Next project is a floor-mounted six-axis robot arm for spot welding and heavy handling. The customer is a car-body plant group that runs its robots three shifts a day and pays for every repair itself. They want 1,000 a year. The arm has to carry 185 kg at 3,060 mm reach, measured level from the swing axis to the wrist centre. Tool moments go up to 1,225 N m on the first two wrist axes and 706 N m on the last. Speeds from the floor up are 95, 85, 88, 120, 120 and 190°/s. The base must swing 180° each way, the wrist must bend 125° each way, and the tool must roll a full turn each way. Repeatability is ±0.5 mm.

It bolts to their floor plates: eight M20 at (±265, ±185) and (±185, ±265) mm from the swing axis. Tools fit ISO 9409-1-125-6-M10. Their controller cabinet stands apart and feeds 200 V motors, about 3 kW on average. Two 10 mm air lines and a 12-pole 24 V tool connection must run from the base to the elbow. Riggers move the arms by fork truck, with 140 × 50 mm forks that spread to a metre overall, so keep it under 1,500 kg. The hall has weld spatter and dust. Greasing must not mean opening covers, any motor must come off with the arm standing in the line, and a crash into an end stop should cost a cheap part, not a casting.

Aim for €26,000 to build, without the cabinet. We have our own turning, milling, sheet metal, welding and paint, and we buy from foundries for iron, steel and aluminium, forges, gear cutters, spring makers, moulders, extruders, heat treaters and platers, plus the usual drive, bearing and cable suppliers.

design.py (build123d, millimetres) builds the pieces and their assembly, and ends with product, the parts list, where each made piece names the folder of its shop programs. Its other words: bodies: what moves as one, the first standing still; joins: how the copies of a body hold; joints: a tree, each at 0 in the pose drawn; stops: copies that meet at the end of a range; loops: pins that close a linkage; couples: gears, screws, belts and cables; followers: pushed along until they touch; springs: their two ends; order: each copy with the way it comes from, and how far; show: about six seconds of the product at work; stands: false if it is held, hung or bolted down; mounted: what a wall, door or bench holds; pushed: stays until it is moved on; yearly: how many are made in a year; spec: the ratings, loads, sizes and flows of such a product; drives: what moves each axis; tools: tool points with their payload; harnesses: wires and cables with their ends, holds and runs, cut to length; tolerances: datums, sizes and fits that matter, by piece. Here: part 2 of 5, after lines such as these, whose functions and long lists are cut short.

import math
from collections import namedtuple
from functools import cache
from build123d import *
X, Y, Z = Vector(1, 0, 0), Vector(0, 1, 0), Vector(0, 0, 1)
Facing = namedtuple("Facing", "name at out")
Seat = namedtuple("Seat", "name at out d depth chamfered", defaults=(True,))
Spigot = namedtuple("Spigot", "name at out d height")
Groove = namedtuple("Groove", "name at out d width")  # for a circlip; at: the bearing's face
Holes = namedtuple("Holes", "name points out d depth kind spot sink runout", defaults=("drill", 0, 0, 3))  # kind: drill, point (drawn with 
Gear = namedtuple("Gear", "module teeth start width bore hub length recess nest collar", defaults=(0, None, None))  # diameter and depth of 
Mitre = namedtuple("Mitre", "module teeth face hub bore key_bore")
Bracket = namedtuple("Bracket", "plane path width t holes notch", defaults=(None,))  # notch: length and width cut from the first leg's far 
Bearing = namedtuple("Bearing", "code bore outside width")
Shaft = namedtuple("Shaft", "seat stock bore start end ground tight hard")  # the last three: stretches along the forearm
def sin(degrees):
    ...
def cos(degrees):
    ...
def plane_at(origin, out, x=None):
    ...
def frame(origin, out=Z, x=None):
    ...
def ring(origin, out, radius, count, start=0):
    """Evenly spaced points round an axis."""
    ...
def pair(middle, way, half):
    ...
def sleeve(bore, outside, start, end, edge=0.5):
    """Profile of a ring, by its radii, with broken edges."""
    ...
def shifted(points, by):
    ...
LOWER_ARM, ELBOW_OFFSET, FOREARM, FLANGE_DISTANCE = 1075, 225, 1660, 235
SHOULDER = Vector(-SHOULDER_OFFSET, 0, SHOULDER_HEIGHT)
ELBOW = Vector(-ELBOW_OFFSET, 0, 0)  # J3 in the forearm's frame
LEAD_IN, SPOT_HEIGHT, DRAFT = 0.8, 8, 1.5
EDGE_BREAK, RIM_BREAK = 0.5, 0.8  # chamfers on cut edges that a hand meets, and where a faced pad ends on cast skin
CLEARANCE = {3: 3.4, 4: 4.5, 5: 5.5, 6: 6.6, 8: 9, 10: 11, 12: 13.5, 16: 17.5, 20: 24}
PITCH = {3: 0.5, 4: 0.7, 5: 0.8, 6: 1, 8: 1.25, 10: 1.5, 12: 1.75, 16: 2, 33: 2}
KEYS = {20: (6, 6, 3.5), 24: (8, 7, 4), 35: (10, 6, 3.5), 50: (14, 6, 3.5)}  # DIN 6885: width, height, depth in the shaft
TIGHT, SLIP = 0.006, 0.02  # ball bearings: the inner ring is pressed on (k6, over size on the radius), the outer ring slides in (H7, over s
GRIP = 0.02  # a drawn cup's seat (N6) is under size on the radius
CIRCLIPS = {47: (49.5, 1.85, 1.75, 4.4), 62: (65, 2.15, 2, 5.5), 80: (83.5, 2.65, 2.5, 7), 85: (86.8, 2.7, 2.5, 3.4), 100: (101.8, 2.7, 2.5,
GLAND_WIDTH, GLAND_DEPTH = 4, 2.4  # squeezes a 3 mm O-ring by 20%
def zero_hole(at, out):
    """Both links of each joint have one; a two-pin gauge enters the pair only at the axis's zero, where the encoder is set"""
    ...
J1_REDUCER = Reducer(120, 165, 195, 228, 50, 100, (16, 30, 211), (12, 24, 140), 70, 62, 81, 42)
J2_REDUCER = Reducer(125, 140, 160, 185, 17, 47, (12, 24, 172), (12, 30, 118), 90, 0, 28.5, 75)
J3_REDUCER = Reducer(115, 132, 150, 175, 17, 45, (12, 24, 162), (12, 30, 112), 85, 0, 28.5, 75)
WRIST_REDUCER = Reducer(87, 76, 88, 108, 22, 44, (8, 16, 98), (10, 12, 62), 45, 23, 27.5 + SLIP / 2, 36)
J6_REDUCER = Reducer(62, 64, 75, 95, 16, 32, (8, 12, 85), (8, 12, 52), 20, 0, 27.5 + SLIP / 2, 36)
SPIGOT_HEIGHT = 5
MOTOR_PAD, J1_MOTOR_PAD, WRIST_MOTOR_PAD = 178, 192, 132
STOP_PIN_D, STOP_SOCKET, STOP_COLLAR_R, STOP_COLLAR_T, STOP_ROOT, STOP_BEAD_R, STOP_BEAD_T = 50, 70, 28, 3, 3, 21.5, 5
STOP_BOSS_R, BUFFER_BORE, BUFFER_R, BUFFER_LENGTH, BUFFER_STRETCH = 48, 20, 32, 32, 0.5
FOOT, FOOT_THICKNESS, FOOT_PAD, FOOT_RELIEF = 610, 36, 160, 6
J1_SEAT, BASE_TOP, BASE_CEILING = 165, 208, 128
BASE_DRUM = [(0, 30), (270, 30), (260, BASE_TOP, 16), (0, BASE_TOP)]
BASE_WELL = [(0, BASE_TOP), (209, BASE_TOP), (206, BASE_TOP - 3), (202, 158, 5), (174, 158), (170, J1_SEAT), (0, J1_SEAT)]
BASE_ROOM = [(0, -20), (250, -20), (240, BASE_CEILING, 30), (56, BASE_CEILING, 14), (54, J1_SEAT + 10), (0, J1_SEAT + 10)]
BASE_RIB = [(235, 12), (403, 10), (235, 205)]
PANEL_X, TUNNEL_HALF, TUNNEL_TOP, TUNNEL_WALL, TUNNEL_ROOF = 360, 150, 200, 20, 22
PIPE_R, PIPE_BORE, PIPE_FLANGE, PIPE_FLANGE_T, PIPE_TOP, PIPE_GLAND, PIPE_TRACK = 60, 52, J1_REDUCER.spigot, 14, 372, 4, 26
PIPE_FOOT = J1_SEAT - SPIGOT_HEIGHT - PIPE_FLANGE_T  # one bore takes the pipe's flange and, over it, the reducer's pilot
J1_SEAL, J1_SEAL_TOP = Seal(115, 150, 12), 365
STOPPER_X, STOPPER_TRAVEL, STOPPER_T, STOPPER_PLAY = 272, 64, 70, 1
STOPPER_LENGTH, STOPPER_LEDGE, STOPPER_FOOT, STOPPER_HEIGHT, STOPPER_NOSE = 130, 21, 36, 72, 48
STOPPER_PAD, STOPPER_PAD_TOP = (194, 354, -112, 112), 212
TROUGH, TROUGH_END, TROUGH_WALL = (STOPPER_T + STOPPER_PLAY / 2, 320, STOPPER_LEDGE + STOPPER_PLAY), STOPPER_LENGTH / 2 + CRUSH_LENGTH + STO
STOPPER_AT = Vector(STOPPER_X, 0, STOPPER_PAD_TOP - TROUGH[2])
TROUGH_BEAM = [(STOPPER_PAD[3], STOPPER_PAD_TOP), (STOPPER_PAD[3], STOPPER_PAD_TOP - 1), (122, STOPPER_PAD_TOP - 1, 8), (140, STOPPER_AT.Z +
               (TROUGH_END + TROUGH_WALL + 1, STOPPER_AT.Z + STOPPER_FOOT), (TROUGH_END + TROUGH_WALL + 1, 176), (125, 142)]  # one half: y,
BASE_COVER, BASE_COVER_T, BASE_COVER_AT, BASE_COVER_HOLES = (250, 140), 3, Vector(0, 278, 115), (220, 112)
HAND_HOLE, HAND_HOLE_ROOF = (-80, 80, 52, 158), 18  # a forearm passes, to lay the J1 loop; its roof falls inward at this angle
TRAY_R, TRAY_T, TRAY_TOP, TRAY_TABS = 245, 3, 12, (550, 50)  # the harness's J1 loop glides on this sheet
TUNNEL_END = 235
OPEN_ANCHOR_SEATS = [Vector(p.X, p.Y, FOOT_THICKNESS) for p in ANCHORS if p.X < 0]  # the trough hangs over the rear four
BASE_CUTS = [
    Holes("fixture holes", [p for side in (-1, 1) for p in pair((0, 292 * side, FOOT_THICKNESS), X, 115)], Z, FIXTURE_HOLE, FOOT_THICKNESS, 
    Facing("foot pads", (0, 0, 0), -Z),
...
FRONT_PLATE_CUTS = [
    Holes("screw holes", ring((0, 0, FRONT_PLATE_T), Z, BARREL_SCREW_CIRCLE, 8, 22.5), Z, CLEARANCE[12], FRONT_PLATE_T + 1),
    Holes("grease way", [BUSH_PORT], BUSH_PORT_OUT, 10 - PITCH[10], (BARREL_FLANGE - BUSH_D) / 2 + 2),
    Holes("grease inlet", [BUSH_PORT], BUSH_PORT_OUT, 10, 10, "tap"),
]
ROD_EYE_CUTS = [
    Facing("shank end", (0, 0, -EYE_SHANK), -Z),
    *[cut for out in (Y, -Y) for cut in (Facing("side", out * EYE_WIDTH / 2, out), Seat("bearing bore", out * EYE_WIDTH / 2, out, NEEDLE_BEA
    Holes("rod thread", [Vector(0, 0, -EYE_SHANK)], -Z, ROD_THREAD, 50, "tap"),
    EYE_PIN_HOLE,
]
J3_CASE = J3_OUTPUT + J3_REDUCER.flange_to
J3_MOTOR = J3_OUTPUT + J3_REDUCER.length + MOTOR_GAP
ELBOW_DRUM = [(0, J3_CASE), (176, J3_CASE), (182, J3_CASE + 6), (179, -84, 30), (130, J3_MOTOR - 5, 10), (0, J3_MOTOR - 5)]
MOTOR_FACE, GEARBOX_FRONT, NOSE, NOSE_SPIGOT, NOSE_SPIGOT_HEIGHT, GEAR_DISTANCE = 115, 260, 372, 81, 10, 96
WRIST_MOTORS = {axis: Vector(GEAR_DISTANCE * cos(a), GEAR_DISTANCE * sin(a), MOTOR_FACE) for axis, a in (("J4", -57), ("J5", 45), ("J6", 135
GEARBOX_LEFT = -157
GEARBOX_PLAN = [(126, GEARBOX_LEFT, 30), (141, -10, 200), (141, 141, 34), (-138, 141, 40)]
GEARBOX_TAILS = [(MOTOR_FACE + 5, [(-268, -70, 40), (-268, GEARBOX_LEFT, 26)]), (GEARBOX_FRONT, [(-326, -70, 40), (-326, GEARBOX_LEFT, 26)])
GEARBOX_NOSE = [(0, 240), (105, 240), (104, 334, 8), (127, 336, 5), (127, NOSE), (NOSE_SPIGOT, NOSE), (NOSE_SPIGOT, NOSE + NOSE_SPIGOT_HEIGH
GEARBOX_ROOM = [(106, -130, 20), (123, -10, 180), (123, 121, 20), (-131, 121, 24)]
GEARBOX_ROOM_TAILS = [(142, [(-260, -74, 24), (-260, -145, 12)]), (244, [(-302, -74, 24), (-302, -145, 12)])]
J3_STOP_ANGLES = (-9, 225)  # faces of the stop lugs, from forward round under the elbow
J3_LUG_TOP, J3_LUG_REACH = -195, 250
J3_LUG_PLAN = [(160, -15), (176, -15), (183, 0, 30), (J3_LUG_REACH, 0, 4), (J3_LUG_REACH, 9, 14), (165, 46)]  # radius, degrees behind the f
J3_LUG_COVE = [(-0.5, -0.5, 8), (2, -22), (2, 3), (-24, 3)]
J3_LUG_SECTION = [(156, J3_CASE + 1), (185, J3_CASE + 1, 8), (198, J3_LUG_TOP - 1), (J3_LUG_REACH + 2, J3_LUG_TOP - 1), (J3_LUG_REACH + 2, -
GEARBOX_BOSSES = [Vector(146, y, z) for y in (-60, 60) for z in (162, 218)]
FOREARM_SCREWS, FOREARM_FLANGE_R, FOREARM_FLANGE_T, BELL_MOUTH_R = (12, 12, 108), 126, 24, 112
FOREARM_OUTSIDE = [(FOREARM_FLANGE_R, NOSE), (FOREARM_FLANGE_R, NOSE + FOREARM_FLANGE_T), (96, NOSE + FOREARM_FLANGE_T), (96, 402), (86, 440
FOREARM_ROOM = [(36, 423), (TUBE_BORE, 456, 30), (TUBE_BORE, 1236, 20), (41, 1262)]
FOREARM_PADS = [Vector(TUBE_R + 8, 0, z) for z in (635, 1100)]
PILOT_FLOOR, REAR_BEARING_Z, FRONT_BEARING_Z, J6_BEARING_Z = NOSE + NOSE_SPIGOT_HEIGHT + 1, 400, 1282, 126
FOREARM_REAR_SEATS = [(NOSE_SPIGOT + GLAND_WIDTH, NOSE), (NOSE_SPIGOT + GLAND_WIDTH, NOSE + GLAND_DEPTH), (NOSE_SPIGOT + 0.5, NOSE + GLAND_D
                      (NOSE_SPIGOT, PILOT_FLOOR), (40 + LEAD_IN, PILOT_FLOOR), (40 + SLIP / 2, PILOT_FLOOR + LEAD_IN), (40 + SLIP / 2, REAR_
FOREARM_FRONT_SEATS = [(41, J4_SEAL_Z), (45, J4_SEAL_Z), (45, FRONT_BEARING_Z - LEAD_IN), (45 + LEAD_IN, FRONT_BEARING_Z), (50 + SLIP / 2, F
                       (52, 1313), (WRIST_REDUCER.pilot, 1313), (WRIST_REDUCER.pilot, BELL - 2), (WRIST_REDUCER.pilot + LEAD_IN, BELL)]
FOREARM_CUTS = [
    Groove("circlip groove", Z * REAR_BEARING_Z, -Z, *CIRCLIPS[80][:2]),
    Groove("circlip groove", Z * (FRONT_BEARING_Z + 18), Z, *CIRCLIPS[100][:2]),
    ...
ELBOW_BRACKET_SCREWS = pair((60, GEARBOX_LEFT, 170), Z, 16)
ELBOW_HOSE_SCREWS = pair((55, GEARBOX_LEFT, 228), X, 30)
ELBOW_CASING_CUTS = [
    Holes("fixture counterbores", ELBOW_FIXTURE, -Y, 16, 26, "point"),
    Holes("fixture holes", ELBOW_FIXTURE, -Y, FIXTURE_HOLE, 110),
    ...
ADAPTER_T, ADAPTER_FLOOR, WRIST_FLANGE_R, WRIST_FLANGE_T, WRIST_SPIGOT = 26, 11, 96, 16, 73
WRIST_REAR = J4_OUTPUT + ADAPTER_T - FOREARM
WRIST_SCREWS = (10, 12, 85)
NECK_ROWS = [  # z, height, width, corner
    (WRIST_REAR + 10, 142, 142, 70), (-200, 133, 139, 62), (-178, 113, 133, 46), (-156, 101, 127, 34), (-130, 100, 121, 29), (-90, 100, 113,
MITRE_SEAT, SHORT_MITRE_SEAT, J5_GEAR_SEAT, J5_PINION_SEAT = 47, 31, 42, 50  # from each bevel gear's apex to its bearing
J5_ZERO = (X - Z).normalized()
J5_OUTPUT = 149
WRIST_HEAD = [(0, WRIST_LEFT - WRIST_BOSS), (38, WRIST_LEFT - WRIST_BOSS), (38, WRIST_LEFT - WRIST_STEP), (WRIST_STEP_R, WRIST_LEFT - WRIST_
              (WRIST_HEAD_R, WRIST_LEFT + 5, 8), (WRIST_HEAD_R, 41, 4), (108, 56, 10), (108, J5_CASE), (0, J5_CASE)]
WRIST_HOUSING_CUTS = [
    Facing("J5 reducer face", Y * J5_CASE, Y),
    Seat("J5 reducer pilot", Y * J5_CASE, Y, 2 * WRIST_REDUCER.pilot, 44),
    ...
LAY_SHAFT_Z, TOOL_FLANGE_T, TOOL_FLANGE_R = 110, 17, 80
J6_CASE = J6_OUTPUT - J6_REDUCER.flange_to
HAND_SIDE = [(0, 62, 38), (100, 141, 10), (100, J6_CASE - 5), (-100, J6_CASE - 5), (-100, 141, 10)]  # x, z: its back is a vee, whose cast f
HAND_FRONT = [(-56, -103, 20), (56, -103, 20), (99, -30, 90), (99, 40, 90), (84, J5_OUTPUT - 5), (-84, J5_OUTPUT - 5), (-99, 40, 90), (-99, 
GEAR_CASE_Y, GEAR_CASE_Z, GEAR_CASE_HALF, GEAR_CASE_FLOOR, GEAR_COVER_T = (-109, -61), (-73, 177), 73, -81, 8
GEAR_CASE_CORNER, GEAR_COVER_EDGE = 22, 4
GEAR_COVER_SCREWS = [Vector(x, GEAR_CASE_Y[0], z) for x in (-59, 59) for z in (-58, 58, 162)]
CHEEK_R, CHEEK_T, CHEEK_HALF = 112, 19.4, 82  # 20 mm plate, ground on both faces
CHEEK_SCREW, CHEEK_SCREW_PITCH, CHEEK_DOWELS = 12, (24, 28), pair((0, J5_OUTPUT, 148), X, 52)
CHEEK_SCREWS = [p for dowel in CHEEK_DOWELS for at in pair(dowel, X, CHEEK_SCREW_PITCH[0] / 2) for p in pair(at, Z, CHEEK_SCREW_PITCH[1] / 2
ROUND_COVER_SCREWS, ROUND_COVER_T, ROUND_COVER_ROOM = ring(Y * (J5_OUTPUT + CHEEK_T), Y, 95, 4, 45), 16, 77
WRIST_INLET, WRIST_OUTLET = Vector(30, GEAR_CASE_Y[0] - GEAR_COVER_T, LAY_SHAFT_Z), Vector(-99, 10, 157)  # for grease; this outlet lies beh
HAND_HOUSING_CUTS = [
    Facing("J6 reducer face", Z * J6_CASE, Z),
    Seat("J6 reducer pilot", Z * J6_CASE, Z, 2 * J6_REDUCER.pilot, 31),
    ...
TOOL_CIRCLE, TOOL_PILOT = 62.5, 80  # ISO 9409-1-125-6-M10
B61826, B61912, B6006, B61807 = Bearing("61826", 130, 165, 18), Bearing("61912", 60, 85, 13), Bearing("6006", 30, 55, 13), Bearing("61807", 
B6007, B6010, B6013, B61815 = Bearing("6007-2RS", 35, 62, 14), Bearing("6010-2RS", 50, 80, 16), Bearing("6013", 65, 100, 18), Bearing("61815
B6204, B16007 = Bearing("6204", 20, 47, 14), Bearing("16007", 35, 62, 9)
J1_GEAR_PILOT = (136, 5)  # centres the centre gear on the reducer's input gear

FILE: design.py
J1_PINION, J1_CENTRE_GEAR = Gear(3, 34, 116, 24, 35, 60, 140, 16), Gear(3, 94, 0, 20, 123, B61826.bore + 2 * TIGHT, 48, nest=J1_GEAR_PILOT, collar=(140, 30))
J4_PINION, J4_CENTRE_GEAR = Gear(2, 26, 90, 20, 24, 42, 110, 6), Gear(2, 70, 0, 18, 50, 74, 58, nest=(B6007.outside, 20))
J5_PINION, J5_CENTRE_GEAR = Gear(2, 31, 56, 20, 24, 42, 76), Gear(2, 65, 0, 18, 35, 46, 40)
J6_PINION, J6_CENTRE_GEAR = Gear(2, 36, 20, 20, 24, 42, 40), Gear(2, 60, 6, 18, 20, 30, 32)
CROSS_GEAR, LAY_GEAR = Gear(2, 56, 17, 12, 20, 40, 29), Gear(2, 54, 17, 12, 20, 34, 29)
# Each bevel gear stands on a shim, picked on the bench for contact and 0.1 mm of backlash. The teeth are straight and milled, not spiral and lapped
# Such teeth bear 5 m/s, so the spur gears at the motors take much of the ratio: the J5 pair runs at 4.9 m/s, the J6 pairs at 4.7 and 4.9.
# Their flanks are crowned, so that what warps in the quench does not bear on an edge, and are smoothed after hardening.
SHIM = 0.5


def bevel_hub(shoulder, bearing, seat, end):
    """Radius and distance from the apex of a bevel gear's shoulder and journal."""
    journal = bearing.bore / 2 + TIGHT
    return (shoulder, seat - SHIM), (journal, seat - SHIM), (journal, end)


SMALL_MITRE = Mitre(2.5, 20, 10, bevel_hub(19.5, B16007, MITRE_SEAT, 67), ((10, 67),), 20)  # the bore likewise: radius, distance from the apex
SHORT_MITRE = Mitre(2.5, 20, 10, bevel_hub(19.5, B16007, SHORT_MITRE_SEAT, 43), ((10, 43),), 20)
J5_BEVEL_GEAR = Mitre(2.5, 30, 13, bevel_hub(33, B61912, J5_GEAR_SEAT, 59), ((10, 59),), 20)
J5_BEVEL_PINION = Mitre(2.5, 30, 13, bevel_hub(33, B61912, J5_PINION_SEAT, 162), ((17.5, 162), (17.5, 115), (21, 115), (21, 61), (23.5 + SLIP, 61)), 35)
J5_STUB, J6_STUB = (27, 25), (22, 20)  # lengths of each input gear's stub and key
INPUT_NOSE = 25.8  # the J5 and J6 input gears carry their bevel gear's second bearing from here on
CENTRE_GEAR_Z = {"J4": 216, "J5": 182, "J6": J6_BEARING_Z + B6204.width}
J5_BEARING_Z = CENTRE_GEAR_Z["J5"] + J5_CENTRE_GEAR.length
# Sealed needle bearings steady the J6 shaft in the J5 tube, and that tube in the J4 input gear, and close the gaps between them to grease.
# The three shafts then whirl together at 4,500 rpm; the fastest, J6, turns at 1,800.
J5_STEADY, J6_STEADY = Bearing("HK3520-2RS", 35, 42, 20), Bearing("HK2020-2RS", 20, 26, 20)
J5_STEADY_Z, J6_STEADY_DEPTH = 1308, 340
DRIVE_SHAFTS = {
    "J4": Shaft(50, 50.8, 40.8, 240, 1303, [(240, 426), (1260, 1303)], [(244, 274), (400, 416)], (380, 395)),
    "J5": Shaft(35, 36, 25, 175, FOREARM - 117, [(175, 244), (1300, FOREARM - 117)], [(182, 236)], (1302, 1334)),
    "J6": Shaft(20, 20.64, 0, 120, FOREARM - 22, [(120, FOREARM - 22)], [(126, 172)], (485, 1233))}
SHAFT_GROOVES = {"J4": (400, 416), "J5": (182, 236), "J6": (126, 172)}  # between these two circlips each shaft is located
SHAFT_TAPER = (1.5, 1.5 * cos(30) / sin(30))  # leads each end into its gear, bearings and seals
DRIVE_KEY, CROSS_KEY = 28, 63
J1_GEAR_Z = J1_SEAT + J1_REDUCER.length + 12
J1_GEAR_SCREWS = (8, 8, 92)
SPACER_LENGTH = 85.5
DRIVE_KEYS = {"J4": (259, 1283), "J5": (202, FOREARM - 146), "J6": (156, FOREARM - 44)}  # middles, along the forearm; as the wrist goes on, the J6 key enters 7 mm before the J5 key
CROSS_KEY_MIDDLE, CROSS_SHAFT_END, SPUR_GEAR_Y = 60, 95, 67  # from the mitre gear's apex
J4_DOG = Vector(-DRIVE_SHAFTS["J4"].seat / 2, 0, DRIVE_KEYS["J4"][0])  # a set screw's dog pins the J4 centre gear to its tube here
J4_CENTRE_GEAR_CUTS = [
    Groove("circlip groove", Z * (J5_BEARING_Z - CENTRE_GEAR_Z["J4"]), -Z, *CIRCLIPS[62][:2]),
    Holes("set screw thread", [Vector(-J4_CENTRE_GEAR.hub / 2, 0, J4_DOG.Z - CENTRE_GEAR_Z["J4"])], -X, 6, 15, "tap"),
]
J5_TUBE_ENDS = ((Vector(), -Z), (Z * (DRIVE_SHAFTS["J5"].end - DRIVE_SHAFTS["J5"].start), Z))
SHAFT_CUTS = {
    "J4": [Holes("dog hole", [J4_DOG - Vector(0.4, 0, DRIVE_SHAFTS["J4"].start)], -X, 4.1, 6)],
    "J5": [cut for end, out in J5_TUBE_ENDS for cut in (Holes("way in", [end], out, J6_STEADY.outside + 0.2, J6_STEADY_DEPTH - J6_STEADY.width - 2),
                                                        Holes("steady seat", [end], out, J6_STEADY.outside - GRIP, J6_STEADY_DEPTH, "ream"))],
    "J6": []}
J1_CENTRE_GEAR_CUTS = [Holes("screw holes", ring(Z * J1_CENTRE_GEAR.width, Z, *J1_GEAR_SCREWS[:0:-1]), Z, CLEARANCE[8], J1_CENTRE_GEAR.width + 1)]

# ---------------------------------------------------------------- turned pieces: radius, height
PIN_HEAD_R, PIN_HEAD_T, PIVOT_PIN_LENGTH, ROD_PIN_LENGTH = 46, 8, 75, 110
PIVOT_PIN_FEEDS, ROD_PIN_FEEDS = (Y, (65,)), (X, (73, 97))  # grease comes out under each row of needles, on the unloaded side
PIPE_LENGTH, PIPE_TRACK_R = PIPE_TOP - PIPE_FOOT, J1_SEAL.shaft / 2
CENTRE_PIPE = [(PIPE_BORE, 3), (PIPE_BORE + 3, 0), (PIPE_FLANGE - 1, 0), (PIPE_FLANGE + 0.045, 1), (PIPE_FLANGE + 0.045, PIPE_FLANGE_T - 0.2), (PIPE_R, PIPE_FLANGE_T - 0.2),
               (PIPE_R, PIPE_LENGTH - PIPE_TRACK - 5), (PIPE_TRACK_R, PIPE_LENGTH - PIPE_TRACK), (PIPE_TRACK_R, PIPE_LENGTH - 5), (PIPE_TRACK_R - 1.5, PIPE_LENGTH),
               (PIPE_BORE + 3, PIPE_LENGTH), (PIPE_BORE, PIPE_LENGTH - 3)]
STOP_PIN_TOP, STOP_SHANK = STOP_COLLAR_T + BUFFER_LENGTH + STOP_BEAD_T, STOP_PIN_D / 2 + 0.025
STOP_PIN = [(0, 2 - STOP_SOCKET), (STOP_PIN_D / 2 - 1, 2 - STOP_SOCKET), (STOP_SHANK, 5 - STOP_SOCKET), (STOP_SHANK, 0), (STOP_COLLAR_R, 0), (STOP_COLLAR_R, STOP_COLLAR_T),
            (STOP_BEAD_R, STOP_COLLAR_T, STOP_ROOT), (STOP_BEAD_R, STOP_PIN_TOP - 3), (BUFFER_BORE - 1, STOP_PIN_TOP), (0, STOP_PIN_TOP)]
STOP_PIN_CUTS = [Holes("puller thread", [Z * STOP_PIN_TOP], Z, 12, 15, "tap")]
ROD_END = ROD_SHOULDER - DISC_T - NUT_HEIGHT - 5
BALANCER_ROD = [(0, ROD_END), (15, ROD_END), (ROD_THREAD / 2, ROD_END + 1.5), (ROD_THREAD / 2, ROD_SHOULDER), (ROD_D / 2 - 1, ROD_SHOULDER), (ROD_D / 2 - 0.03, ROD_SHOULDER + 2),
                (ROD_D / 2 - 0.03, -EYE_SHANK - 2), (ROD_D / 2 - 1, -EYE_SHANK), (15, -EYE_SHANK), (15, 5 - EYE_SHANK), (ROD_THREAD / 2, 5 - EYE_SHANK), (ROD_THREAD / 2, -29.5), (15, -28), (0, -28)]
SPRING_DISC = [(16.6, 0.5 - DISC_T), (17.1, -DISC_T), (60, -DISC_T), (DISC_R, -16), (DISC_R, -SPRING_STEP), (OUTER_PILOT, -SPRING_STEP), (OUTER_PILOT, -1), (OUTER_PILOT - 1, 0), (17.4, 0), (16.6, -LEAD_IN)]
SPRING_GUIDE = [(ROD_D / 2 + 0.15, 1), (ROD_D / 2 + 1, 0), (MIDDLE_PILOT, 0), (MIDDLE_PILOT, SPRING_STEP - 1), (MIDDLE_PILOT - 1, SPRING_STEP), (INNER_PILOT - 0.5, SPRING_STEP),
                (INNER_PILOT - 0.5, GUIDE_LENGTH - 20), (INNER_PILOT - 6, GUIDE_LENGTH), (ROD_D / 2 + 1, GUIDE_LENGTH), (ROD_D / 2 + 0.15, GUIDE_LENGTH - 1)]
BUSH_BORE, BUSH_SEAT = ROD_D + 0.1, BUSH_D + 0.09  # pressing it in closes the bore by 0.07
ROD_BUSH = [(BUSH_BORE / 2, 9 - BUSH_LENGTH), (ROD_D / 2 + 1, 8 - BUSH_LENGTH), (BUSH_D / 2 - 1, 8 - BUSH_LENGTH), (BUSH_SEAT / 2, 11 - BUSH_LENGTH), (BUSH_SEAT / 2, 0),
            (42, 0), (42, 7), (41, 8), (ROD_WIPER.outside / 2 + 0.5, 8), (ROD_WIPER.outside / 2, 7.5), (ROD_WIPER.outside / 2, 8 - ROD_WIPER.width), (BUSH_BORE / 2, 8 - ROD_WIPER.width)]
BUSH_GROOVE = (BUSH_D / 2 - 1.5, -FRONT_PLATE_T / 2 - 3, -FRONT_PLATE_T / 2 + 3)  # takes the grease round the outside: radius, from, to
ROD_BUSH_CUTS = [Groove("grease groove", Z * BUSH_GROOVE[1], Z, ROD_D + 3, 6), Holes("grease hole", [Vector(BUSH_D / 2, 0, -FRONT_PLATE_T / 2)], X, 4, 8)]
BEARING_SPACER = sleeve(39, 42.45, 0, SPACER_LENGTH - 0.02)
CROSS_SHAFT = [(0, 17), (13, 17), (13.5, 17.5), (13.5, 19.8), (9.99, 19.8), (9.99, CROSS_SHAFT_END - 1), (9, CROSS_SHAFT_END), (0, CROSS_SHAFT_END)]
CROSS_SHAFT_CUTS = [Holes("end thread", [Z * CROSS_SHAFT_END], Z, 8, 18, "tap")]
WRIST_ADAPTER = [(36, SPIGOT_HEIGHT + 1), (WRIST_REDUCER.spigot, SPIGOT_HEIGHT + 1), (WRIST_REDUCER.spigot, LEAD_IN), (WRIST_REDUCER.spigot + LEAD_IN, 0), (84, 0), (WRIST_FLANGE_R, 5),
                 (WRIST_FLANGE_R, ADAPTER_T - 1), (WRIST_FLANGE_R - 1, ADAPTER_T), (WRIST_SPIGOT + LEAD_IN, ADAPTER_T), (WRIST_SPIGOT, ADAPTER_T - LEAD_IN), (WRIST_SPIGOT, ADAPTER_FLOOR), (36, ADAPTER_FLOOR)]
WRIST_ADAPTER_CUTS = [
    Holes("output screw holes", ring(Z * ADAPTER_FLOOR, Z, *WRIST_REDUCER.output_screws[:0:-1]), Z, CLEARANCE[10], 12),
    Holes("wrist threads", ring(Z * ADAPTER_T, Z, *WRIST_SCREWS[:0:-1], 15), Z, 10, ADAPTER_T + 4, "tap"),
    zero_hole((WRIST_FLANGE_R, 0, 16), X),
]
TOOL_FLANGE = [(J6_REDUCER.spigot, LEAD_IN), (J6_REDUCER.spigot + LEAD_IN, 0), (TOOL_FLANGE_R - 1, 0), (TOOL_FLANGE_R, 1), (TOOL_FLANGE_R, TOOL_FLANGE_T - 1), (TOOL_FLANGE_R - 1, TOOL_FLANGE_T),
               (TOOL_PILOT / 2 + LEAD_IN, TOOL_FLANGE_T), (TOOL_PILOT / 2, TOOL_FLANGE_T - LEAD_IN), (TOOL_PILOT / 2, TOOL_FLANGE_T - 8),
               (J6_REDUCER.spigot + EDGE_BREAK, TOOL_FLANGE_T - 8), (J6_REDUCER.spigot, TOOL_FLANGE_T - 8 - EDGE_BREAK)]
TOOL_FLANGE_CUTS = [
    Holes("counterbores", ring(Z * TOOL_FLANGE_T, Z, *J6_REDUCER.output_screws[:0:-1], 15), Z, 14, 9, "flat", sink=EDGE_BREAK),
    Holes("output screw holes", ring(Z * (TOOL_FLANGE_T - 9), Z, *J6_REDUCER.output_screws[:0:-1], 15), Z, CLEARANCE[8], 9),
    Holes("tool threads", ring(Z * TOOL_FLANGE_T, Z, TOOL_CIRCLE, 6, 30), Z, 10, TOOL_FLANGE_T + 4, "tap", sink=EDGE_BREAK),
    Holes("tool dowel hole", [Vector(TOOL_CIRCLE, 0, TOOL_FLANGE_T)], Z, 10, TOOL_FLANGE_T + 1, "ream", sink=EDGE_BREAK),
    zero_hole((TOOL_FLANGE_R, 0, TOOL_FLANGE_T / 2), X),
]
ROUND_COVER = [(0, 12), (ROUND_COVER_ROOM - 1, 12), (ROUND_COVER_ROOM, GLAND_DEPTH), (ROUND_COVER_ROOM + GLAND_WIDTH, GLAND_DEPTH), (ROUND_COVER_ROOM + GLAND_WIDTH, 0),
               (CHEEK_R - 1, 0), (CHEEK_R - 1, ROUND_COVER_T, 8), (0, ROUND_COVER_T)]
ROUND_COVER_CUTS = [
    Holes("counterbores", ring(Z * ROUND_COVER_T, Z, 95, 4, 45), Z, 11, 7, "flat", sink=EDGE_BREAK),
    Holes("screw holes", ring(Z * (ROUND_COVER_T - 7), Z, 95, 4, 45), Z, CLEARANCE[6], 10),
]
GEAR_COVER_CUTS = [
    Holes("screw holes", shifted(GEAR_COVER_SCREWS, -Y * GEAR_COVER_T), -Y, CLEARANCE[6], GEAR_COVER_T + 1),
    Holes("grease inlet", [WRIST_INLET], -Y, 6, GEAR_COVER_T + 3, "tap"),
]
HAND_CHEEK_CUTS = [
    Holes("dowel holes", CHEEK_DOWELS, -Y, 8, CHEEK_T + 1, "ream"),
    Holes("cover threads", shifted(ROUND_COVER_SCREWS, -Y * CHEEK_T), -Y, 6, CHEEK_T + 3, "tap"),
    Holes("hand screw holes", CHEEK_SCREWS, -Y, CLEARANCE[CHEEK_SCREW], CHEEK_T + 1),
    Holes("output screw holes", ring(Y * J5_OUTPUT, Y, *WRIST_REDUCER.output_screws[:0:-1]), -Y, CLEARANCE[10], CHEEK_T + 1),
    Seat("reducer pilot", Y * J5_OUTPUT, -Y, 2 * WRIST_REDUCER.spigot, CHEEK_T + 0.5),
    zero_hole(J5_ZERO * CHEEK_R + Y * (J5_OUTPUT + CHEEK_T / 2), J5_ZERO),
]

# ---------------------------------------------------------------- dress hose and sheet brackets
HOSE_D, HOSE_CLAMP_R, HOSE_CLAMP_WIDTH, HOSE_CLAMP_FOOT, HOSE_FOOT_T = 70, 50, 40, 55, 10
# Hose clamps: foot's middle, out from the foot, along the hose
HOSE_START = (HOSE_FOOT, Z, X)
HOSE_TURRET = [(Vector(x, SIDE_COVER_Y, 492), -Y, -X) for x in (193, -40)]
HOSE_ARM = (Vector(-87, -378, HOSE_ARM_Z), -Y, Vector(sin(30), 0, cos(30)))
HOSE_END = (Vector(55, -262, 425), -Z, Y)
JUNCTION_AIR, JUNCTION_IO = [Vector(x, GEARBOX_LEFT, 380) for x in (30, 80)], Vector(55, GEARBOX_LEFT, 345)


def hose_screws(clamp):
    foot, out, along = clamp
    return pair(foot, out.cross(along), HOSE_CLAMP_SCREW)


def bores(points, size):
    return [(p, CLEARANCE[size]) for p in points]


# A bracket's path is the middle line of its sheet, in its plane; its width runs along the plane's normal.
PANEL_BRACKET = Bracket(Plane.XY.offset(46), [(PANEL_X - 2, -6), (PANEL_X - 2, 31), (180, 31)], 80, 4, bores(PANEL_BRACKET_SCREWS + clamp_screws(BASE_CLAMP) + clamp_screws(SCREEN_CLAMP), 6))
RISER_BRACKET_SCREWS = pair((RISER_CLAMP[1].X, RIGHT_WALL_Y[1], 758), X, 15)
RISER_BRACKET = Bracket(Plane.YZ.offset(RISER_CLAMP[1].X - 30), [(y + 1.5, z) for y, z in ((RIGHT_WALL_Y[1], 773), (RIGHT_WALL_Y[1], 730), (RISER_CLAMP[1].Y, 730), (RISER_CLAMP[1].Y, 642))], 60, 3,
                        bores(RISER_BRACKET_SCREWS, 8) + [(p, CLINCH_NUTS[6][0]) for p in clamp_screws(RISER_CLAMP)])
SIDE_COVER = Bracket(Plane.YZ.offset(-155), [(-250, SIDE_COVER_FOOT + 2), (SIDE_COVER_Y + 2, SIDE_COVER_FOOT + 2), (SIDE_COVER_Y + 2, 590), (-312, 590)], 270, 4,
                     bores(SIDE_COVER_SCREWS, 8) + bores(clamp_screws(SHOULDER_CLAMP) + hose_screws(HOSE_TURRET[1]), 6), (48, 135))
CHEEK_BRACKET_SCREWS = pair((193, LEFT_CHEEK_Y[0], 605), X, 14)
CHEEK_BRACKET = Bracket(Plane.YZ.offset(165), [(LEFT_CHEEK_Y[0] - 3, 618), (LEFT_CHEEK_Y[0] - 3, 572), (SIDE_COVER_Y + 3, 572), (SIDE_COVER_Y + 3, 420)], 56, 6,
                        bores(CHEEK_BRACKET_SCREWS, 8) + bores(hose_screws(HOSE_TURRET[0]), 6))
TURRET_CUTS += [Holes("hose bracket threads", CHEEK_BRACKET_SCREWS, -Y, 8, 16, "tap"), Holes("riser bracket threads", RISER_BRACKET_SCREWS, Y, 8, 16, "tap")]


def hat(half, brim, top, t):
    foot = ARM_PAD_Y - t / 2
    return [(HARNESS_X + x, y) for x, y in ((-brim, foot), (-half, foot), (-half, top), (half, top), (half, foot), (brim, foot))]


ARM_COVER = Bracket(Plane.XY.offset(ARM_COVER_Z[0]), hat(ARM_COVER_HALF, 86, ARM_COVER_Y, 2), ARM_COVER_Z[1] - ARM_COVER_Z[0], 2, bores(ARM_COVER_SCREWS, 8))
ARM_STRAP = Bracket(Plane.XY.offset(873), hat(56, 90, -384, 3), 30, 3, bores(ARM_STRAP_SCREWS, 8))
ARM_HOSE_BRACKET = Bracket(Plane.XY.offset(HOSE_ARM_Z - 42), [(HOSE_PAD_X - 2, -204), (HOSE_PAD_X - 2, -376), (-18, -376)], 84, 4, bores(ARM_HOSE_SCREWS, 8) + bores(hose_screws(HOSE_ARM), 6))
ELBOW_BRACKET = Bracket(Plane.XY.offset(140), [(80, GEARBOX_LEFT - 3), (-1, GEARBOX_LEFT - 3), (-1, -368)], 60, 6, bores(ELBOW_BRACKET_SCREWS, 8) + bores(clamp_screws(ELBOW_CLAMP), 6))
JUNCTION_BRACKET = Bracket(Plane.YZ.offset(-15), [(GEARBOX_LEFT - 2, 212), (GEARBOX_LEFT - 2, 427), (-285, 427)], 140, 4,
                           bores(ELBOW_HOSE_SCREWS, 8) + bores(hose_screws(HOSE_END), 6) + [(p, 20.5) for p in JUNCTION_AIR + [JUNCTION_IO]])


# ================================================================ modelling helpers
def outline(corners, plane=Plane.XY):
    """A face through the corners (u, v) or (u, v, radius)."""
    face = Face(Wire.make_polygon([c[:2] for c in corners]))
    for corner in corners:
        if len(corner) == 3:
            face = face.fillet_2d(corner[2], [face.vertices().sort_by_distance((*corner[:2], 0))[0]])
    return plane * face


def spin(profile, origin=(0, 0, 0), axis=Z, mode=Mode.ADD):
    """Revolves a profile of (radius, height) about an axis."""
    plane = plane_at(origin, axis)
    revolve(outline(profile, Plane(origin, x_dir=plane.x_dir, z_dir=-plane.y_dir)), Axis(origin, axis), mode=mode)


def slab(corners, axis, start, end, edge=0):
    """An outline drawn along X (y, z), Y (x, z) or Z (x, y), with rounded rims."""
    plane = Plane.YZ.offset(start) if axis == X else Plane.XZ.offset(-start) if axis == Y else Plane.XY.offset(start)
    with BuildPart() as body:
        extrude(outline(corners, plane), end - start, dir=axis)
        if edge:
            ends = body.faces().filter_by(Axis((0, 0, 0), axis))
            fillet([e for face in ends for e in face.edges()], edge)
    return body.part


def rectangle(u0, u1, v0, v1, radius):
    return [(u, v, radius) for u, v in ((u0, v0), (u1, v0), (u1, v1), (u0, v1))]


def both_halves(half):
    return half + [(-u, *rest) for u, *rest in half[::-1]]


def square(middle, side, radius):
    return rectangle(middle.X - side / 2, middle.X + side / 2, middle.Y - side / 2, middle.Y + side / 2, radius)


def boss(top, out, radius, height, mode=Mode.ADD):
    """A drafted round boss, by the middle of its top."""
    spin([(0, 0), (radius, 0), (radius + 2, -3), (radius + 2 + height / 20, -height), (0, -height)], top, out, mode)


def pad(top, width, length, height):
    """A drafted mounting pad that looks toward +x, by the middle of its top."""
    with BuildPart() as body:
        with BuildSketch(plane_at(top, X)):
            RectangleRounded(width, length, 10)
        extrude(amount=-height, taper=-5)
    return body.part


def blend(radius, where=None):
    """Rounds the seams that the last feature made; where picks them by their middles."""
    fillet([seam for seam in edges(Select.NEW) if not where or where(seam.center())], radius)


def round_about(centre, angle, side, corners):
    """Corners (x, z) from their radii about a joint, and their degrees to one side of an angle."""
    return [(centre.X + r * cos(angle + side * turn), centre.Z + r * sin(angle + side * turn), *rest) for r, turn, *rest in corners]


def lug(centre, angle, side, root, reach, level=False):
    """Outline of a stop lug: its face lies along a radius, its back slopes away to one side. On a level top the casting can stand upside down."""
    heel = reach * sin(angle) / sin(angle + 7 * side) if level else reach
    return round_about(centre, angle, side, [(root, 0), (reach, 0, 4), (heel, 7, 8 if level else 14), (root, 42)])


def stop_core(mouth, out, depth=STOP_SOCKET + 4):
    """A stop pin's socket is cored, then bored."""
    spin([(0, 0), (STOP_PIN_D / 2 - 3, 0), (STOP_PIN_D / 2 - 5, -depth, 6), (0, -depth)], mouth, out, Mode.SUBTRACT)


def motor_pad(middle):
    half = MOTOR_PAD / 2
    return slab(rectangle(middle.X - half, middle.X + half, middle.Z - half, middle.Z + half, 16), Y, middle.Y - 10, middle.Y)


def reducer_room(unit):
    """The grease room behind a main reducer's pilot, from the case's seat toward the motor."""
    back = unit.length - unit.flange_to
    return [(0, 30), (unit.pilot - 3, 30), (unit.pilot + 3, 36), (unit.pilot + 3, back + 6, 8), (120, back + 28, 8), (0, back + 30)]


def cut_profile(cut):
    """What a seat, pilot or hole takes away, by radius and height over its place."""
    r = cut.d / 2
    if isinstance(cut, Seat):
        return [(0, 0), *([(r + LEAD_IN, 0), (r, -LEAD_IN)] if cut.chamfered else [(r, 0)]), (r, -cut.depth), (0, -cut.depth)]
    if isinstance(cut, Groove):
        return [(0, 0), (r, 0), (r, cut.width), (0, cut.width)]
    if isinstance(cut, Spigot):
        return [(r, 0), (r + 1, 0), (r + 1, cut.height), (r - LEAD_IN, cut.height), (r, cut.height - LEAD_IN)]
    mouth = [(0, SPOT_HEIGHT), (cut.spot / 2, SPOT_HEIGHT), (cut.spot / 2, 0)] if cut.spot else [(0, 0)]
    mouth += [(r + cut.sink, 0), (r, -cut.sink)] if cut.sink else [(r, 0)]
    if cut.kind == "tap":
        core, end = r - PITCH[cut.d] / 2, -cut.depth - cut.runout * PITCH[cut.d]
        return [*mouth, (r, -cut.depth), (core, -cut.depth), (core, end), (0, end)]
    if cut.kind == "ream":
        return [*mouth, (r, -cut.depth - 0.5), (0, -cut.depth - 0.5 - 0.6 * r)]
    return [*mouth, (r, -cut.depth), (0, -cut.depth - (0.6 * r if cut.kind == "point" else 0))]


def machine(cuts):
    """Cuts a casting's seats, pilots and holes. Its faced pads are drawn at their finished height."""
    tools = []
    for cut in cuts:
        if not isinstance(cut, Facing):
            tool = revolve(outline(cut_profile(cut), Plane.XZ), Axis.Z, mode=Mode.PRIVATE)
            tools += [frame(p, cut.out) * tool for p in (cut.points if isinstance(cut, Holes) else [cut.at])]
    if tools:
        add(tools, mode=Mode.SUBTRACT)


def faced(shape, cut):
    """The faces of a shape that a facing cut leaves."""
    return [face for face in shape.faces().filter_by(GeomType.PLANE) if face.normal_at().dot(cut.out) > 0.999 and abs((face.center() - cut.at).dot(cut.out)) < 0.01]


def rims(shape, cuts, *names):
    """The edges round the named faced pads."""
    return [edge for cut in cuts if cut.name in names for face in faced(shape, cut) for edge in face.outer_wire().edges()]


ON, UNDER = (Align.CENTER, Align.CENTER, Align.MIN), (Align.CENTER, Align.CENTER, Align.MAX)


def keyway_top(d):
    return d / 2 - KEYS[d][2] + KEYS[d][1] + 0.3


def keyway(d, start, end):
    """A hub's keyway, toward +x."""
    with Locations((0, 0, start)):
        Box(keyway_top(d), KEYS[d][0], end - start, align=(Align.MIN, Align.CENTER, Align.MIN), mode=Mode.SUBTRACT)


def key_place(d, middle):
    return frame((d / 2 - KEYS[d][2], 0, middle), X, Z)


@cache
def make_key(d, length):
    with BuildPart() as key:
        with BuildSketch():
            SlotOverall(length, KEYS[d][0])
        extrude(amount=KEYS[d][1])
    return key.part


# ================================================================ castings
def base_casting():
    with BuildPart() as beam:
        add(slab(both_halves(TROUGH_BEAM), X, *STOPPER_PAD[:2]))
        add(slab(rectangle(*STOPPER_PAD[:2], -TROUGH_END - TROUGH_WALL, TROUGH_END + TROUGH_WALL, 55), Z, 0, DECK_BOTTOM), mode=Mode.INTERSECT)
        Cylinder(BASE_WELL[1][0] + 4, DECK_BOTTOM, align=ON, mode=Mode.SUBTRACT)
        fillet([e for e in beam.edges() if abs(e.center().Y) > TROUGH_END and abs(e.tangent_at(0.5).Z) < 0.9], 6)
        for side in (-1, 1):  # the trough's ends are open below: dirt falls out, and a socket reaches the rear anchors
            add(slab(rectangle(STOPPER_X - TROUGH[0] / 2 - 4, STOPPER_X + TROUGH[0] / 2 + 4, side * TROUGH[1] / 2, side * TROUGH_END, 14), Z, 0, DECK_BOTTOM), mode=Mode.SUBTRACT)
    with BuildPart() as hand_hole:
        for depth in (-5, 115):
            with BuildSketch(Plane.XZ.offset(depth - BASE_COVER_AT.Y)):
                add(outline(rectangle(*HAND_HOLE[:3], HAND_HOLE[3] - depth * sin(HAND_HOLE_ROOF) / cos(HAND_HOLE_ROOF), 24)))
        loft()
    with BuildPart() as base:
        with BuildSketch(Plane.XY.offset(FOOT_RELIEF)):
            RectangleRounded(FOOT, FOOT, 60)
        extrude(amount=FOOT_THICKNESS - FOOT_RELIEF, taper=2)
        fillet(base.edges().group_by(Axis.Z)[-1], 4)
        with BuildSketch():
            with GridLocations(FOOT - FOOT_PAD - 4, FOOT - FOOT_PAD - 4, 2, 2):
                RectangleRounded(FOOT_PAD, FOOT_PAD, 20)
            RectangleRounded(FOOT - 6, FOOT - 6, 58, mode=Mode.INTERSECT)
        extrude(amount=FOOT_RELIEF)
        spin(BASE_DRUM)
        blend(20)
        add(slab(rectangle(-85, 85, 74, 174, 18), Y, -BASE_COVER_AT.Y, 0, 4))  # pad for the rating plate
        blend(6, lambda at: abs(at.Y) > 230)
        half, top = BASE_COVER[0] / 2 + 5, BASE_COVER_AT.Z + BASE_COVER[1] / 2 + 5
        add(slab(rectangle(-half, half, FOOT_RELIEF + 4, top, 17), Y, 0, BASE_COVER_AT.Y, 4))
        spin(BASE_WELL, mode=Mode.SUBTRACT)
        with PolarLocations(0, 4, 45):
            add(slab(BASE_RIB, Y, -11, 11, 8))
        blend(6)
        add(slab(rectangle(-TUNNEL_HALF, TUNNEL_HALF, FOOT_RELIEF + 1, TUNNEL_TOP, 14), X, 208, PANEL_X))
        blend(8, lambda at: at.Z > FOOT_THICKNESS)
        add(beam.part)
        spin(BASE_ROOM, mode=Mode.SUBTRACT)
        with BuildSketch():
            with PolarLocations(0, 2, angular_range=180):
                RectangleRounded(TRAY_TABS[0] + 10, TRAY_TABS[1] + 10, 12)
        extrude(amount=TRAY_TOP, mode=Mode.SUBTRACT)
        add(hand_hole.part, mode=Mode.SUBTRACT)
        inside = TUNNEL_HALF - TUNNEL_WALL
        add(slab(rectangle(-inside, inside, 22, BASE_CEILING + 4, 10), X, 150, 280), mode=Mode.SUBTRACT)
        add(slab(rectangle(-inside - 1, inside + 1, 21, TUNNEL_TOP - TUNNEL_ROOF, 10), X, TUNNEL_END, PANEL_X + 20, 8), mode=Mode.SUBTRACT)
    return base.part

def make_base():
    with BuildPart() as base:
        add(base_casting())
        machine(BASE_CUTS)
        chamfer([rim for rim in base.edges().filter_by(GeomType.CIRCLE) if rim.arc_center in OPEN_ANCHOR_SEATS], EDGE_BREAK)
        with BuildSketch(Plane(STOPPER_AT)):
            Rectangle(TROUGH[0], TROUGH[1] / 2 + TROUGH_END)
        extrude(amount=STOPPER_HEIGHT, mode=Mode.SUBTRACT)
        chamfer(rims(base.part, BASE_CUTS, "stopper pad"), EDGE_BREAK)
    return base.part


def turret_casting():
    with BuildPart() as wall:
        add(slab(RIGHT_WALL, Y, *RIGHT_WALL_Y))
        for arch in (MOTOR_ARCH, CABLE_ARCH):
            add(slab(arch, Y, 0, 100), mode=Mode.SUBTRACT)
        fillet([e for face in wall.faces().filter_by(Axis.Y) for e in face.edges() if e.center().Z > DECK_TOP], 9)
    with BuildPart() as leg:
        add(slab(SHOULDER_LEG, Y, *SHOULDER_LEG_Y, 16))
        add(slab(SHOULDER_LEG_POCKET, Y, -60, 96, 6), mode=Mode.SUBTRACT)
    with BuildPart() as upright:
        spin(SHOULDER_DRUM, SHOULDER, Y)
        for angle, side, across in zip(J2_STOP_ANGLES, (-1, 1), J2_STOP_Y):
            add(slab(lug(SHOULDER, 90 + angle, side, 190, J2_STOP_REACH, level=side < 0), Y, *across, 3))
            blend(6)
        add(leg.part)
    with BuildPart() as turret:
        spin(DECK_DISC)
        add(slab(DECK_PLAN, Z, DECK_UNDER, DECK_TOP, 8))
        add(upright.part)
        add(wall.part)
        blend(7)
        add(slab(LEFT_CHEEK, Y, *LEFT_CHEEK_Y, 9))
        blend(10)
        add(slab(REAR_WEB, X, 272, 296, 6))
        blend(7)
        add(slab(CHEEK_PANEL, Y, LEFT_CHEEK_Y[0] - 20, LEFT_CHEEK_Y[0] + PANEL_DEPTH, 5), mode=Mode.SUBTRACT)
        add([slab(panel, Y, RIGHT_WALL_Y[1] - PANEL_DEPTH, RIGHT_WALL_Y[1] + 20, 5) for panel in WALL_PANELS], mode=Mode.SUBTRACT)
        for out in (-Y, Y):
            spin([(0, PIVOT_INNER), (PIVOT_BOSS, PIVOT_INNER, 5), (PIVOT_BOSS, PIVOT_OUTER - 6), (PIVOT_BOSS - 6, PIVOT_OUTER), (0, PIVOT_OUTER)], PIVOT, out)
        add(slab(square(J1_MOTOR, J1_MOTOR_PAD, 30), Z, J1_MOTOR.Z - 32, J1_MOTOR.Z))
        fillet(turret.edges(Select.LAST).group_by(Axis.Z)[0], 6)
        spin(J1_PEDESTAL, (J1_MOTOR.X, J1_MOTOR.Y, 0))
        add(slab(rectangle(-155, -50, -283, -253, 13), Z, WALL_FOOT, SIDE_COVER_FOOT))
        blend(3)
        add(slab(rectangle(136, 164, -58, 28, 12), Z, 330, TURRET_CLAMP[1].Z))
        add(slab(rectangle(HOSE_FOOT.X - 12, HOSE_FOOT.X + 12, HOSE_FOOT.Y - 70, HOSE_FOOT.Y + 70, 10), Z, WALL_FOOT, HOSE_FOOT.Z))
        spin(J1_STOP_BOSS, J1_BUFFER)
        stop_core(J1_BUFFER, -Z)
        # the J2 motor stands in a square well
        add(slab(rectangle(SHOULDER.X - 104, SHOULDER.X + 104, SHOULDER.Z - 104, SHOULDER.Z + 104, 30), Y, J2_MOTOR - 5, 160, 4), mode=Mode.SUBTRACT)
        add(motor_pad(SHOULDER + Y * J2_MOTOR))
        # grease rooms
        spin(reducer_room(J2_REDUCER), SHOULDER + Y * J2_CASE, Y, Mode.SUBTRACT)
        spin([(112, 30), (162, 30), (176, 36, 6), (176, 66, 14), (154, 90, 10), (118, 82, 6)], SHOULDER, Y, Mode.SUBTRACT)
        spin([(0, 250), (J1_GEAR_ROOM + 2, 250), (J1_GEAR_ROOM, J1_GEAR_CEILING, 4), (PIPE_R + 3, J1_GEAR_CEILING), (PIPE_R + 3, 390), (0, 390)], mode=Mode.SUBTRACT)
        spin([(0, 283), (59, 283, 3), (59, 424), (52, 431), (0, 431)], (J1_MOTOR.X, J1_MOTOR.Y, 0), mode=Mode.SUBTRACT)
    return turret.part


def make_turret():
    with BuildPart() as turret:
        add(turret_casting())
        chamfer(rims(turret.part, TURRET_CUTS, "J1 motor face"), RIM_BREAK)
        machine(TURRET_CUTS)
    return turret.part


def arm_loft(rows, wall=0):
    with BuildPart() as body:
        for z, x0, x1, y0, y1 in rows:
            with BuildSketch(Plane(((x0 + x1) / 2, (y0 + y1) / 2, z))):
                RectangleRounded(x1 - x0 - 2 * wall, y1 - y0 - 2 * wall, ARM_CORNER - wall)
        loft()
    return body.part


def lower_arm_casting():
    with BuildPart() as shoulder_hub:
        spin([(0, J2_OUTPUT), (142, J2_OUTPUT), (146, J2_OUTPUT - 5), (J2_HUB, J2_OUTPUT - 5, 8), (J2_HUB, ARM_OUTER), (0, ARM_OUTER)], axis=Y)
        split(bisect_by=Plane((0, J2_HUB_FACE, 0), z_dir=(0, cos(J2_HUB_SLANT), sin(J2_HUB_SLANT))))
        fillet(shoulder_hub.faces().filter_by(GeomType.PLANE).sort_by(Axis.Y)[0].edges(), 22)
    with BuildPart() as room:
        with BuildSketch(Plane.XZ):
            with Locations((0, sum(ARM_ROOM_Z) / 2)):
                Rectangle(500, ARM_ROOM_Z[1] - ARM_ROOM_Z[0])
            Circle(J2_HUB - 24, mode=Mode.SUBTRACT)
            with Locations((0, LOWER_ARM)):
                Circle(J3_HUB - 28, mode=Mode.SUBTRACT)
        extrude(amount=-ARM_OUTER)
        add(arm_loft(ARM_ROWS, ARM_WALL), mode=Mode.INTERSECT)
        add(slab(rectangle(*BUFFER_RIB, 10), Y, ARM_OUTER, 0), mode=Mode.SUBTRACT)
    with BuildPart() as ledge:
        add(slab(BUFFER_LUG, Y, -170, J2_BUFFER.Y, 3))
        split(bisect_by=Plane(J2_BUFFER + X * (STOP_BOSS_R + 6), z_dir=(-sin(30), -cos(30), 0)))
    with BuildPart() as arm:
        add(arm_loft(ARM_ROWS))
        add(shoulder_hub.part)
        blend(16)
        spin([(0, J3_OUTPUT), (134, J3_OUTPUT), (138, J3_OUTPUT - 5), (J3_HUB, J3_OUTPUT - 5, 8), (J3_HUB - 3, ARM_OUTER - 2, 24), (0, ARM_OUTER - 2)], ELBOW_HUB, Y)
        blend(6)
        add(slab(EAR_WEB, Y, EAR_Y[0] + 6, EAR_Y[1] - 6, 8))
        spin([(0, EAR_Y[0]), (EAR_R - 4, EAR_Y[0]), (EAR_R, EAR_Y[0] + 4), (EAR_R, EAR_Y[1] - 5), (40, EAR_Y[1] - 5), (36, EAR_Y[1]), (0, EAR_Y[1])], (CRANK, 0, 0), Y)
        add(ledge.part)
        blend(8)
        for p in ARM_COVER_SCREWS + ARM_STRAP_SCREWS + [ARM_EARTH]:
            boss(p, -Y, 12, 16)
        for clamp in ARM_CLAMPS:
            add(slab(rectangle(HARNESS_X - 36, HARNESS_X + 36, clamp[1].Z - 16, clamp[1].Z + 16, 8), Y, ARM_PAD_Y, -290))
        add(slab(rectangle(-272, -204, HOSE_ARM_Z - 42, HOSE_ARM_Z + 42, 10), X, HOSE_PAD_X, -165))
        add([pad(ARM_REAR_PAD - X * 2, 40, 24, 10), *[pad(top - Z * 20, 22, 76, 12) for top in ARM_REAR_SCREWS]])
        add(room.part, mode=Mode.SUBTRACT)
        boss(J3_BUFFER, Y, STOP_BOSS_R - 4, 92)
        stop_core(J2_BUFFER, Y, 104)
        stop_core(J3_BUFFER, Y)
        for hub, face, floor, unit in ((Vector(), J2_OUTPUT, J2_FLOOR, J2_REDUCER), (ELBOW_HUB, J3_OUTPUT, J3_FLOOR, J3_REDUCER)):
            r = unit.output_screws[2]  # the screws lie in a round channel about a raised ring
            spin([(0, floor - 8), (r - 37, floor - 8, 3), (r - 33, floor - 24, 4), (r - 20, floor - 24, 4), (r - 15, floor - 2), (r + 14, floor - 2, 2), (r + 32, floor - 200), (0, floor - 200)], hub, Y, Mode.SUBTRACT)
            spin([(0, face + 9), (unit.spigot - 5, face + 9), (unit.spigot - 8, face - 14, 4), (0, face - 14)], hub, Y, Mode.SUBTRACT)
        for z in (480, 750):  # openings for the core, under the harness cover
            add(slab(rectangle(HARNESS_X - 34, HARNESS_X + 34, z - 50, z + 50, 30), Y, -320, -275), mode=Mode.SUBTRACT)
    return arm.part


def make_lower_arm():
    with BuildPart() as arm:
        add(lower_arm_casting())
        machine(LOWER_ARM_CUTS)
    return arm.part


def casing_loft(plan, tails, edge):
    with BuildPart() as body:
        loft([outline(plan + tail, Plane.XY.offset(z)) for z, tail in tails], ruled=True)
        fillet([e for face in body.faces().filter_by(Axis.Z) for e in face.edges()], edge)
    return body.part


def j3_lug(angle, side):
    with BuildPart() as body:
        add(slab(round_about(ELBOW, 90 + angle, side, J3_LUG_PLAN), Y, J3_LUG_TOP, 0, 3))
        spin(J3_LUG_SECTION, ELBOW, Y, Mode.INTERSECT)
    return body.part


def elbow_casing_casting():
    lugs = [j3_lug(angle, side) for angle, side in zip(J3_STOP_ANGLES, (-1, 1))]
    with BuildPart() as room:
        add(casing_loft(GEARBOX_ROOM, GEARBOX_ROOM_TAILS, 8))
        spin(ELBOW_DRUM, ELBOW, Y, Mode.SUBTRACT)
        add(lugs[0], mode=Mode.SUBTRACT)
        boss(Z * (J6_BEARING_Z + 18), Z, 32, 10, Mode.SUBTRACT)
        for p in clamp_screws(NOSE_CLAMP):  # these keep the threads out of the grease
            boss(p - Z * 26, -Z, 8, 16, Mode.SUBTRACT)
    with BuildPart() as casing:
        add(casing_loft(GEARBOX_PLAN, GEARBOX_TAILS, 20))
        spin(GEARBOX_NOSE)
        blend(14)
        spin(ELBOW_DRUM, ELBOW, Y)
        blend(12)
        add(lugs)
        # the front lug also stands on the gearbox's wall, and has a cove there
        add(Pos(ELBOW + Y * GEARBOX_LEFT) * Rot(0, -J3_STOP_ANGLES[0], 0) * slab(J3_LUG_COVE, Z, 182, J3_LUG_REACH - 6))
        for top in GEARBOX_BOSSES:
            boss(top, X, 12, 16)
        add(motor_pad(ELBOW + Y * J3_MOTOR))
        for at in WRIST_MOTORS.values():
            add(slab(square(at, WRIST_MOTOR_PAD, 18), Z, MOTOR_FACE, MOTOR_FACE + 24))
        spin([(0, MOTOR_FACE), (40, MOTOR_FACE), (40, MOTOR_FACE + 20), (0, MOTOR_FACE + 20)])
        # grease rooms
        spin(reducer_room(J3_REDUCER), ELBOW + Y * J3_CASE, Y, Mode.SUBTRACT)
        add(room.part, mode=Mode.SUBTRACT)
        mouth = tip_radius(J4_CENTRE_GEAR) + 3
        spin([(0, 230), (100, 230), (84, 262, 20), (84, 335, 10), (mouth, 345, 5), (mouth, 400), (0, 400)], mode=Mode.SUBTRACT)
        for at in WRIST_MOTORS.values():
            spin([(0, -10), (52, -10), (52, 40), (0, 40)], at, mode=Mode.SUBTRACT)
    return casing.part


def make_elbow_casing():
    with BuildPart() as casing:
        add(elbow_casing_casting())
        chamfer(rims(casing.part, ELBOW_CASING_CUTS, "forearm face", "wrist motor face", "J3 motor face"), RIM_BREAK)
        machine(ELBOW_CASING_CUTS)
    return casing.part


def forearm_pads():
    return [pad(top, 60, 28, 19) for top in FOREARM_PADS]


def make_forearm():
    with BuildPart() as forearm:
        spin(FOREARM_OUTSIDE + (FOREARM_REAR_SEATS + FOREARM_ROOM + FOREARM_FRONT_SEATS)[::-1])
        chamfer([rim for rim in forearm.edges().filter_by(GeomType.CIRCLE) if round(rim.radius, 2) in (FOREARM_FLANGE_R, BELL_MOUTH_R)], RIM_BREAK)
        add(forearm_pads())
        machine(FOREARM_CUTS)
    return forearm.part


def wrist_housing_casting():
    with BuildPart() as housing:
        for z, height, width, corner in NECK_ROWS:
            with BuildSketch(Plane.XY.offset(z)):
                RectangleRounded(height, width, corner)
        loft()
        spin([(0, -4), (WRIST_SPIGOT, -4), (WRIST_SPIGOT, 0), (WRIST_FLANGE_R, 0), (WRIST_FLANGE_R, WRIST_FLANGE_T, 2), (0, WRIST_FLANGE_T)], Z * WRIST_REAR)
        blend(4)
        spin(WRIST_HEAD, axis=Y)
        blend(3)
        # gear room
        spin([(0, -90), (28, -90), (28, -43), (50, -43, 10), (50, 37, 6), (37, 37), (37, 70), (0, 70)], axis=Y, mode=Mode.SUBTRACT)
        spin([(0, -60), (37, -60), (37, -20), (0, -20)], mode=Mode.SUBTRACT)
    return housing.part


def make_wrist_housing():
    with BuildPart() as housing:
        add(wrist_housing_casting())
        chamfer(rims(housing.part, WRIST_HOUSING_CUTS, "J5 reducer face", "flange face"), RIM_BREAK)
        machine(WRIST_HOUSING_CUTS)
    return housing.part


def gear_case_plan():
    return rectangle(-GEAR_CASE_HALF, GEAR_CASE_HALF, *GEAR_CASE_Z, GEAR_CASE_CORNER)


def hand_housing_casting():
    with BuildPart() as gear_case:
        add(slab(gear_case_plan(), Y, *GEAR_CASE_Y))
        fillet(gear_case.edges().group_by(Axis.Y)[-1], 8)
    with BuildPart() as hand:
        add(slab(HAND_SIDE, Y, -120, J5_OUTPUT))
        add(slab(HAND_FRONT, Z, 50, J6_CASE), mode=Mode.INTERSECT)
        blend(8)
        spin([(0, J6_CASE - 10), (97, J6_CASE - 10), (96, J6_CASE), (0, J6_CASE)])
        add(slab(rectangle(-80, 80, 122, 178, 8), Y, J5_OUTPUT - 10, J5_OUTPUT))
        add(gear_case.part)
        blend(6)
        spin([(0, 37), (68, 37), (112, 52, 10), (112, 160), (0, 160)], axis=Y, mode=Mode.SUBTRACT)  # clears the J5 reducer
        add(slab(rectangle(-66, 66, 56, 112, 16), Z, 60, 142, 6), mode=Mode.SUBTRACT)
        # gear rooms
        for z, gear in ((0, CROSS_GEAR), (LAY_SHAFT_Z, LAY_GEAR)):
            r = tip_radius(gear) + 3
            spin([(0, -120), (r + 1, -120), (r, GEAR_CASE_FLOOR, 5), (0, GEAR_CASE_FLOOR)], Z * z, Y, Mode.SUBTRACT)
        spin([(0, -60), (28, -60), (28, -40), (30, -36), (30, 32, 2), (0, 32)], Z * LAY_SHAFT_Z, Y, Mode.SUBTRACT)
        spin([(0, 2), (28.5, 2), (28.5, 38), (0, 38)], Z * LAY_SHAFT_Z, mode=Mode.SUBTRACT)
    return hand.part


def make_hand_housing():
    with BuildPart() as hand:
        add(hand_housing_casting())
        chamfer(rims(hand.part, HAND_HOUSING_CUTS, "J6 reducer face"), RIM_BREAK)
        machine(HAND_HOUSING_CUTS)
    return hand.part


def flange_octagon():
    r = BARREL_FLANGE / 2 / cos(22.5)
    return [(r * cos(22.5 + 45 * k), r * sin(22.5 + 45 * k), 22) for k in range(8)]


def balancer_barrel_casting():
    with BuildPart() as barrel:
        add(slab(flange_octagon(), Z, BARREL_FRONT - BARREL_FLANGE_LENGTH, BARREL_FRONT))
        fillet(barrel.edges().group_by(Axis.Z)[0], 5)
        spin(BARREL_OUTSIDE)
        for out in (-Y, Y):
            boss(out * TRUNNION_FACE, out, 44, 30)
            blend(5)
        for top in BARREL_BOSSES:
            boss(top, X, 16, 24)
            blend(6)
        spin(BARREL_ROOM, mode=Mode.SUBTRACT)
    return barrel.part


def make_balancer_barrel():
    with BuildPart() as barrel:
        add(balancer_barrel_casting())
        machine(BARREL_CUTS)
    return barrel.part


def front_plate_inside():
    """The turned inner face: bush boss, three spring seats and pilot."""
    steps = zip((INNER_PILOT, MIDDLE_PILOT, OUTER_PILOT, BARREL_BORE + 2.97), (-40, *[-k * SPRING_STEP for k in (3, 2, 1)]), [-k * SPRING_STEP for k in (3, 2, 1, 0)])
    return [(BUSH_D / 2 + LEAD_IN, -40), *[corner for r, top, foot in steps for corner in ((r - LEAD_IN, top), (r, top + LEAD_IN), (r, foot))]]


def make_balancer_front_plate():
    with BuildPart() as plate:
        extrude(outline(flange_octagon()), FRONT_PLATE_T, taper=DRAFT)
        spin([(0, -40), *front_plate_inside(), (0, 0)])
        machine([Seat("bush bore", Z * FRONT_PLATE_T, Z, BUSH_D, FRONT_PLATE_T + 40), *FRONT_PLATE_CUTS])
    return plate.part


def rod_eye_blank(shank=EYE_SHANK):
    with BuildPart() as eye:
        with BuildSketch(Plane.XZ):
            Circle(EYE_R)
            Rectangle(EYE_SHANK_WIDTH, shank, align=(Align.CENTER, Align.MAX))
        extrude(amount=EYE_WIDTH / 2, both=True)
        fillet([e for e in eye.edges().filter_by(Axis.Y) if 1 - shank < e.center().Z < -1], 20)
    return eye.part


def make_rod_eye():
    with BuildPart() as eye:
        add(rod_eye_blank())
        machine(ROD_EYE_CUTS)
    return eye.part


# ================================================================ turned pieces
def turned(profile, cuts=()):
    with BuildPart() as piece:
        spin(profile)
        machine(cuts)
    return piece.part


def pin_profile(length):
    r = PIN_D / 2 - 0.015
    return [(0, -length), (r - 1, -length), (r, 1 - length), (r, 0), (PIN_HEAD_R, 0), (PIN_HEAD_R, PIN_HEAD_T - 1), (PIN_HEAD_R - 1, PIN_HEAD_T), (0, PIN_HEAD_T)]
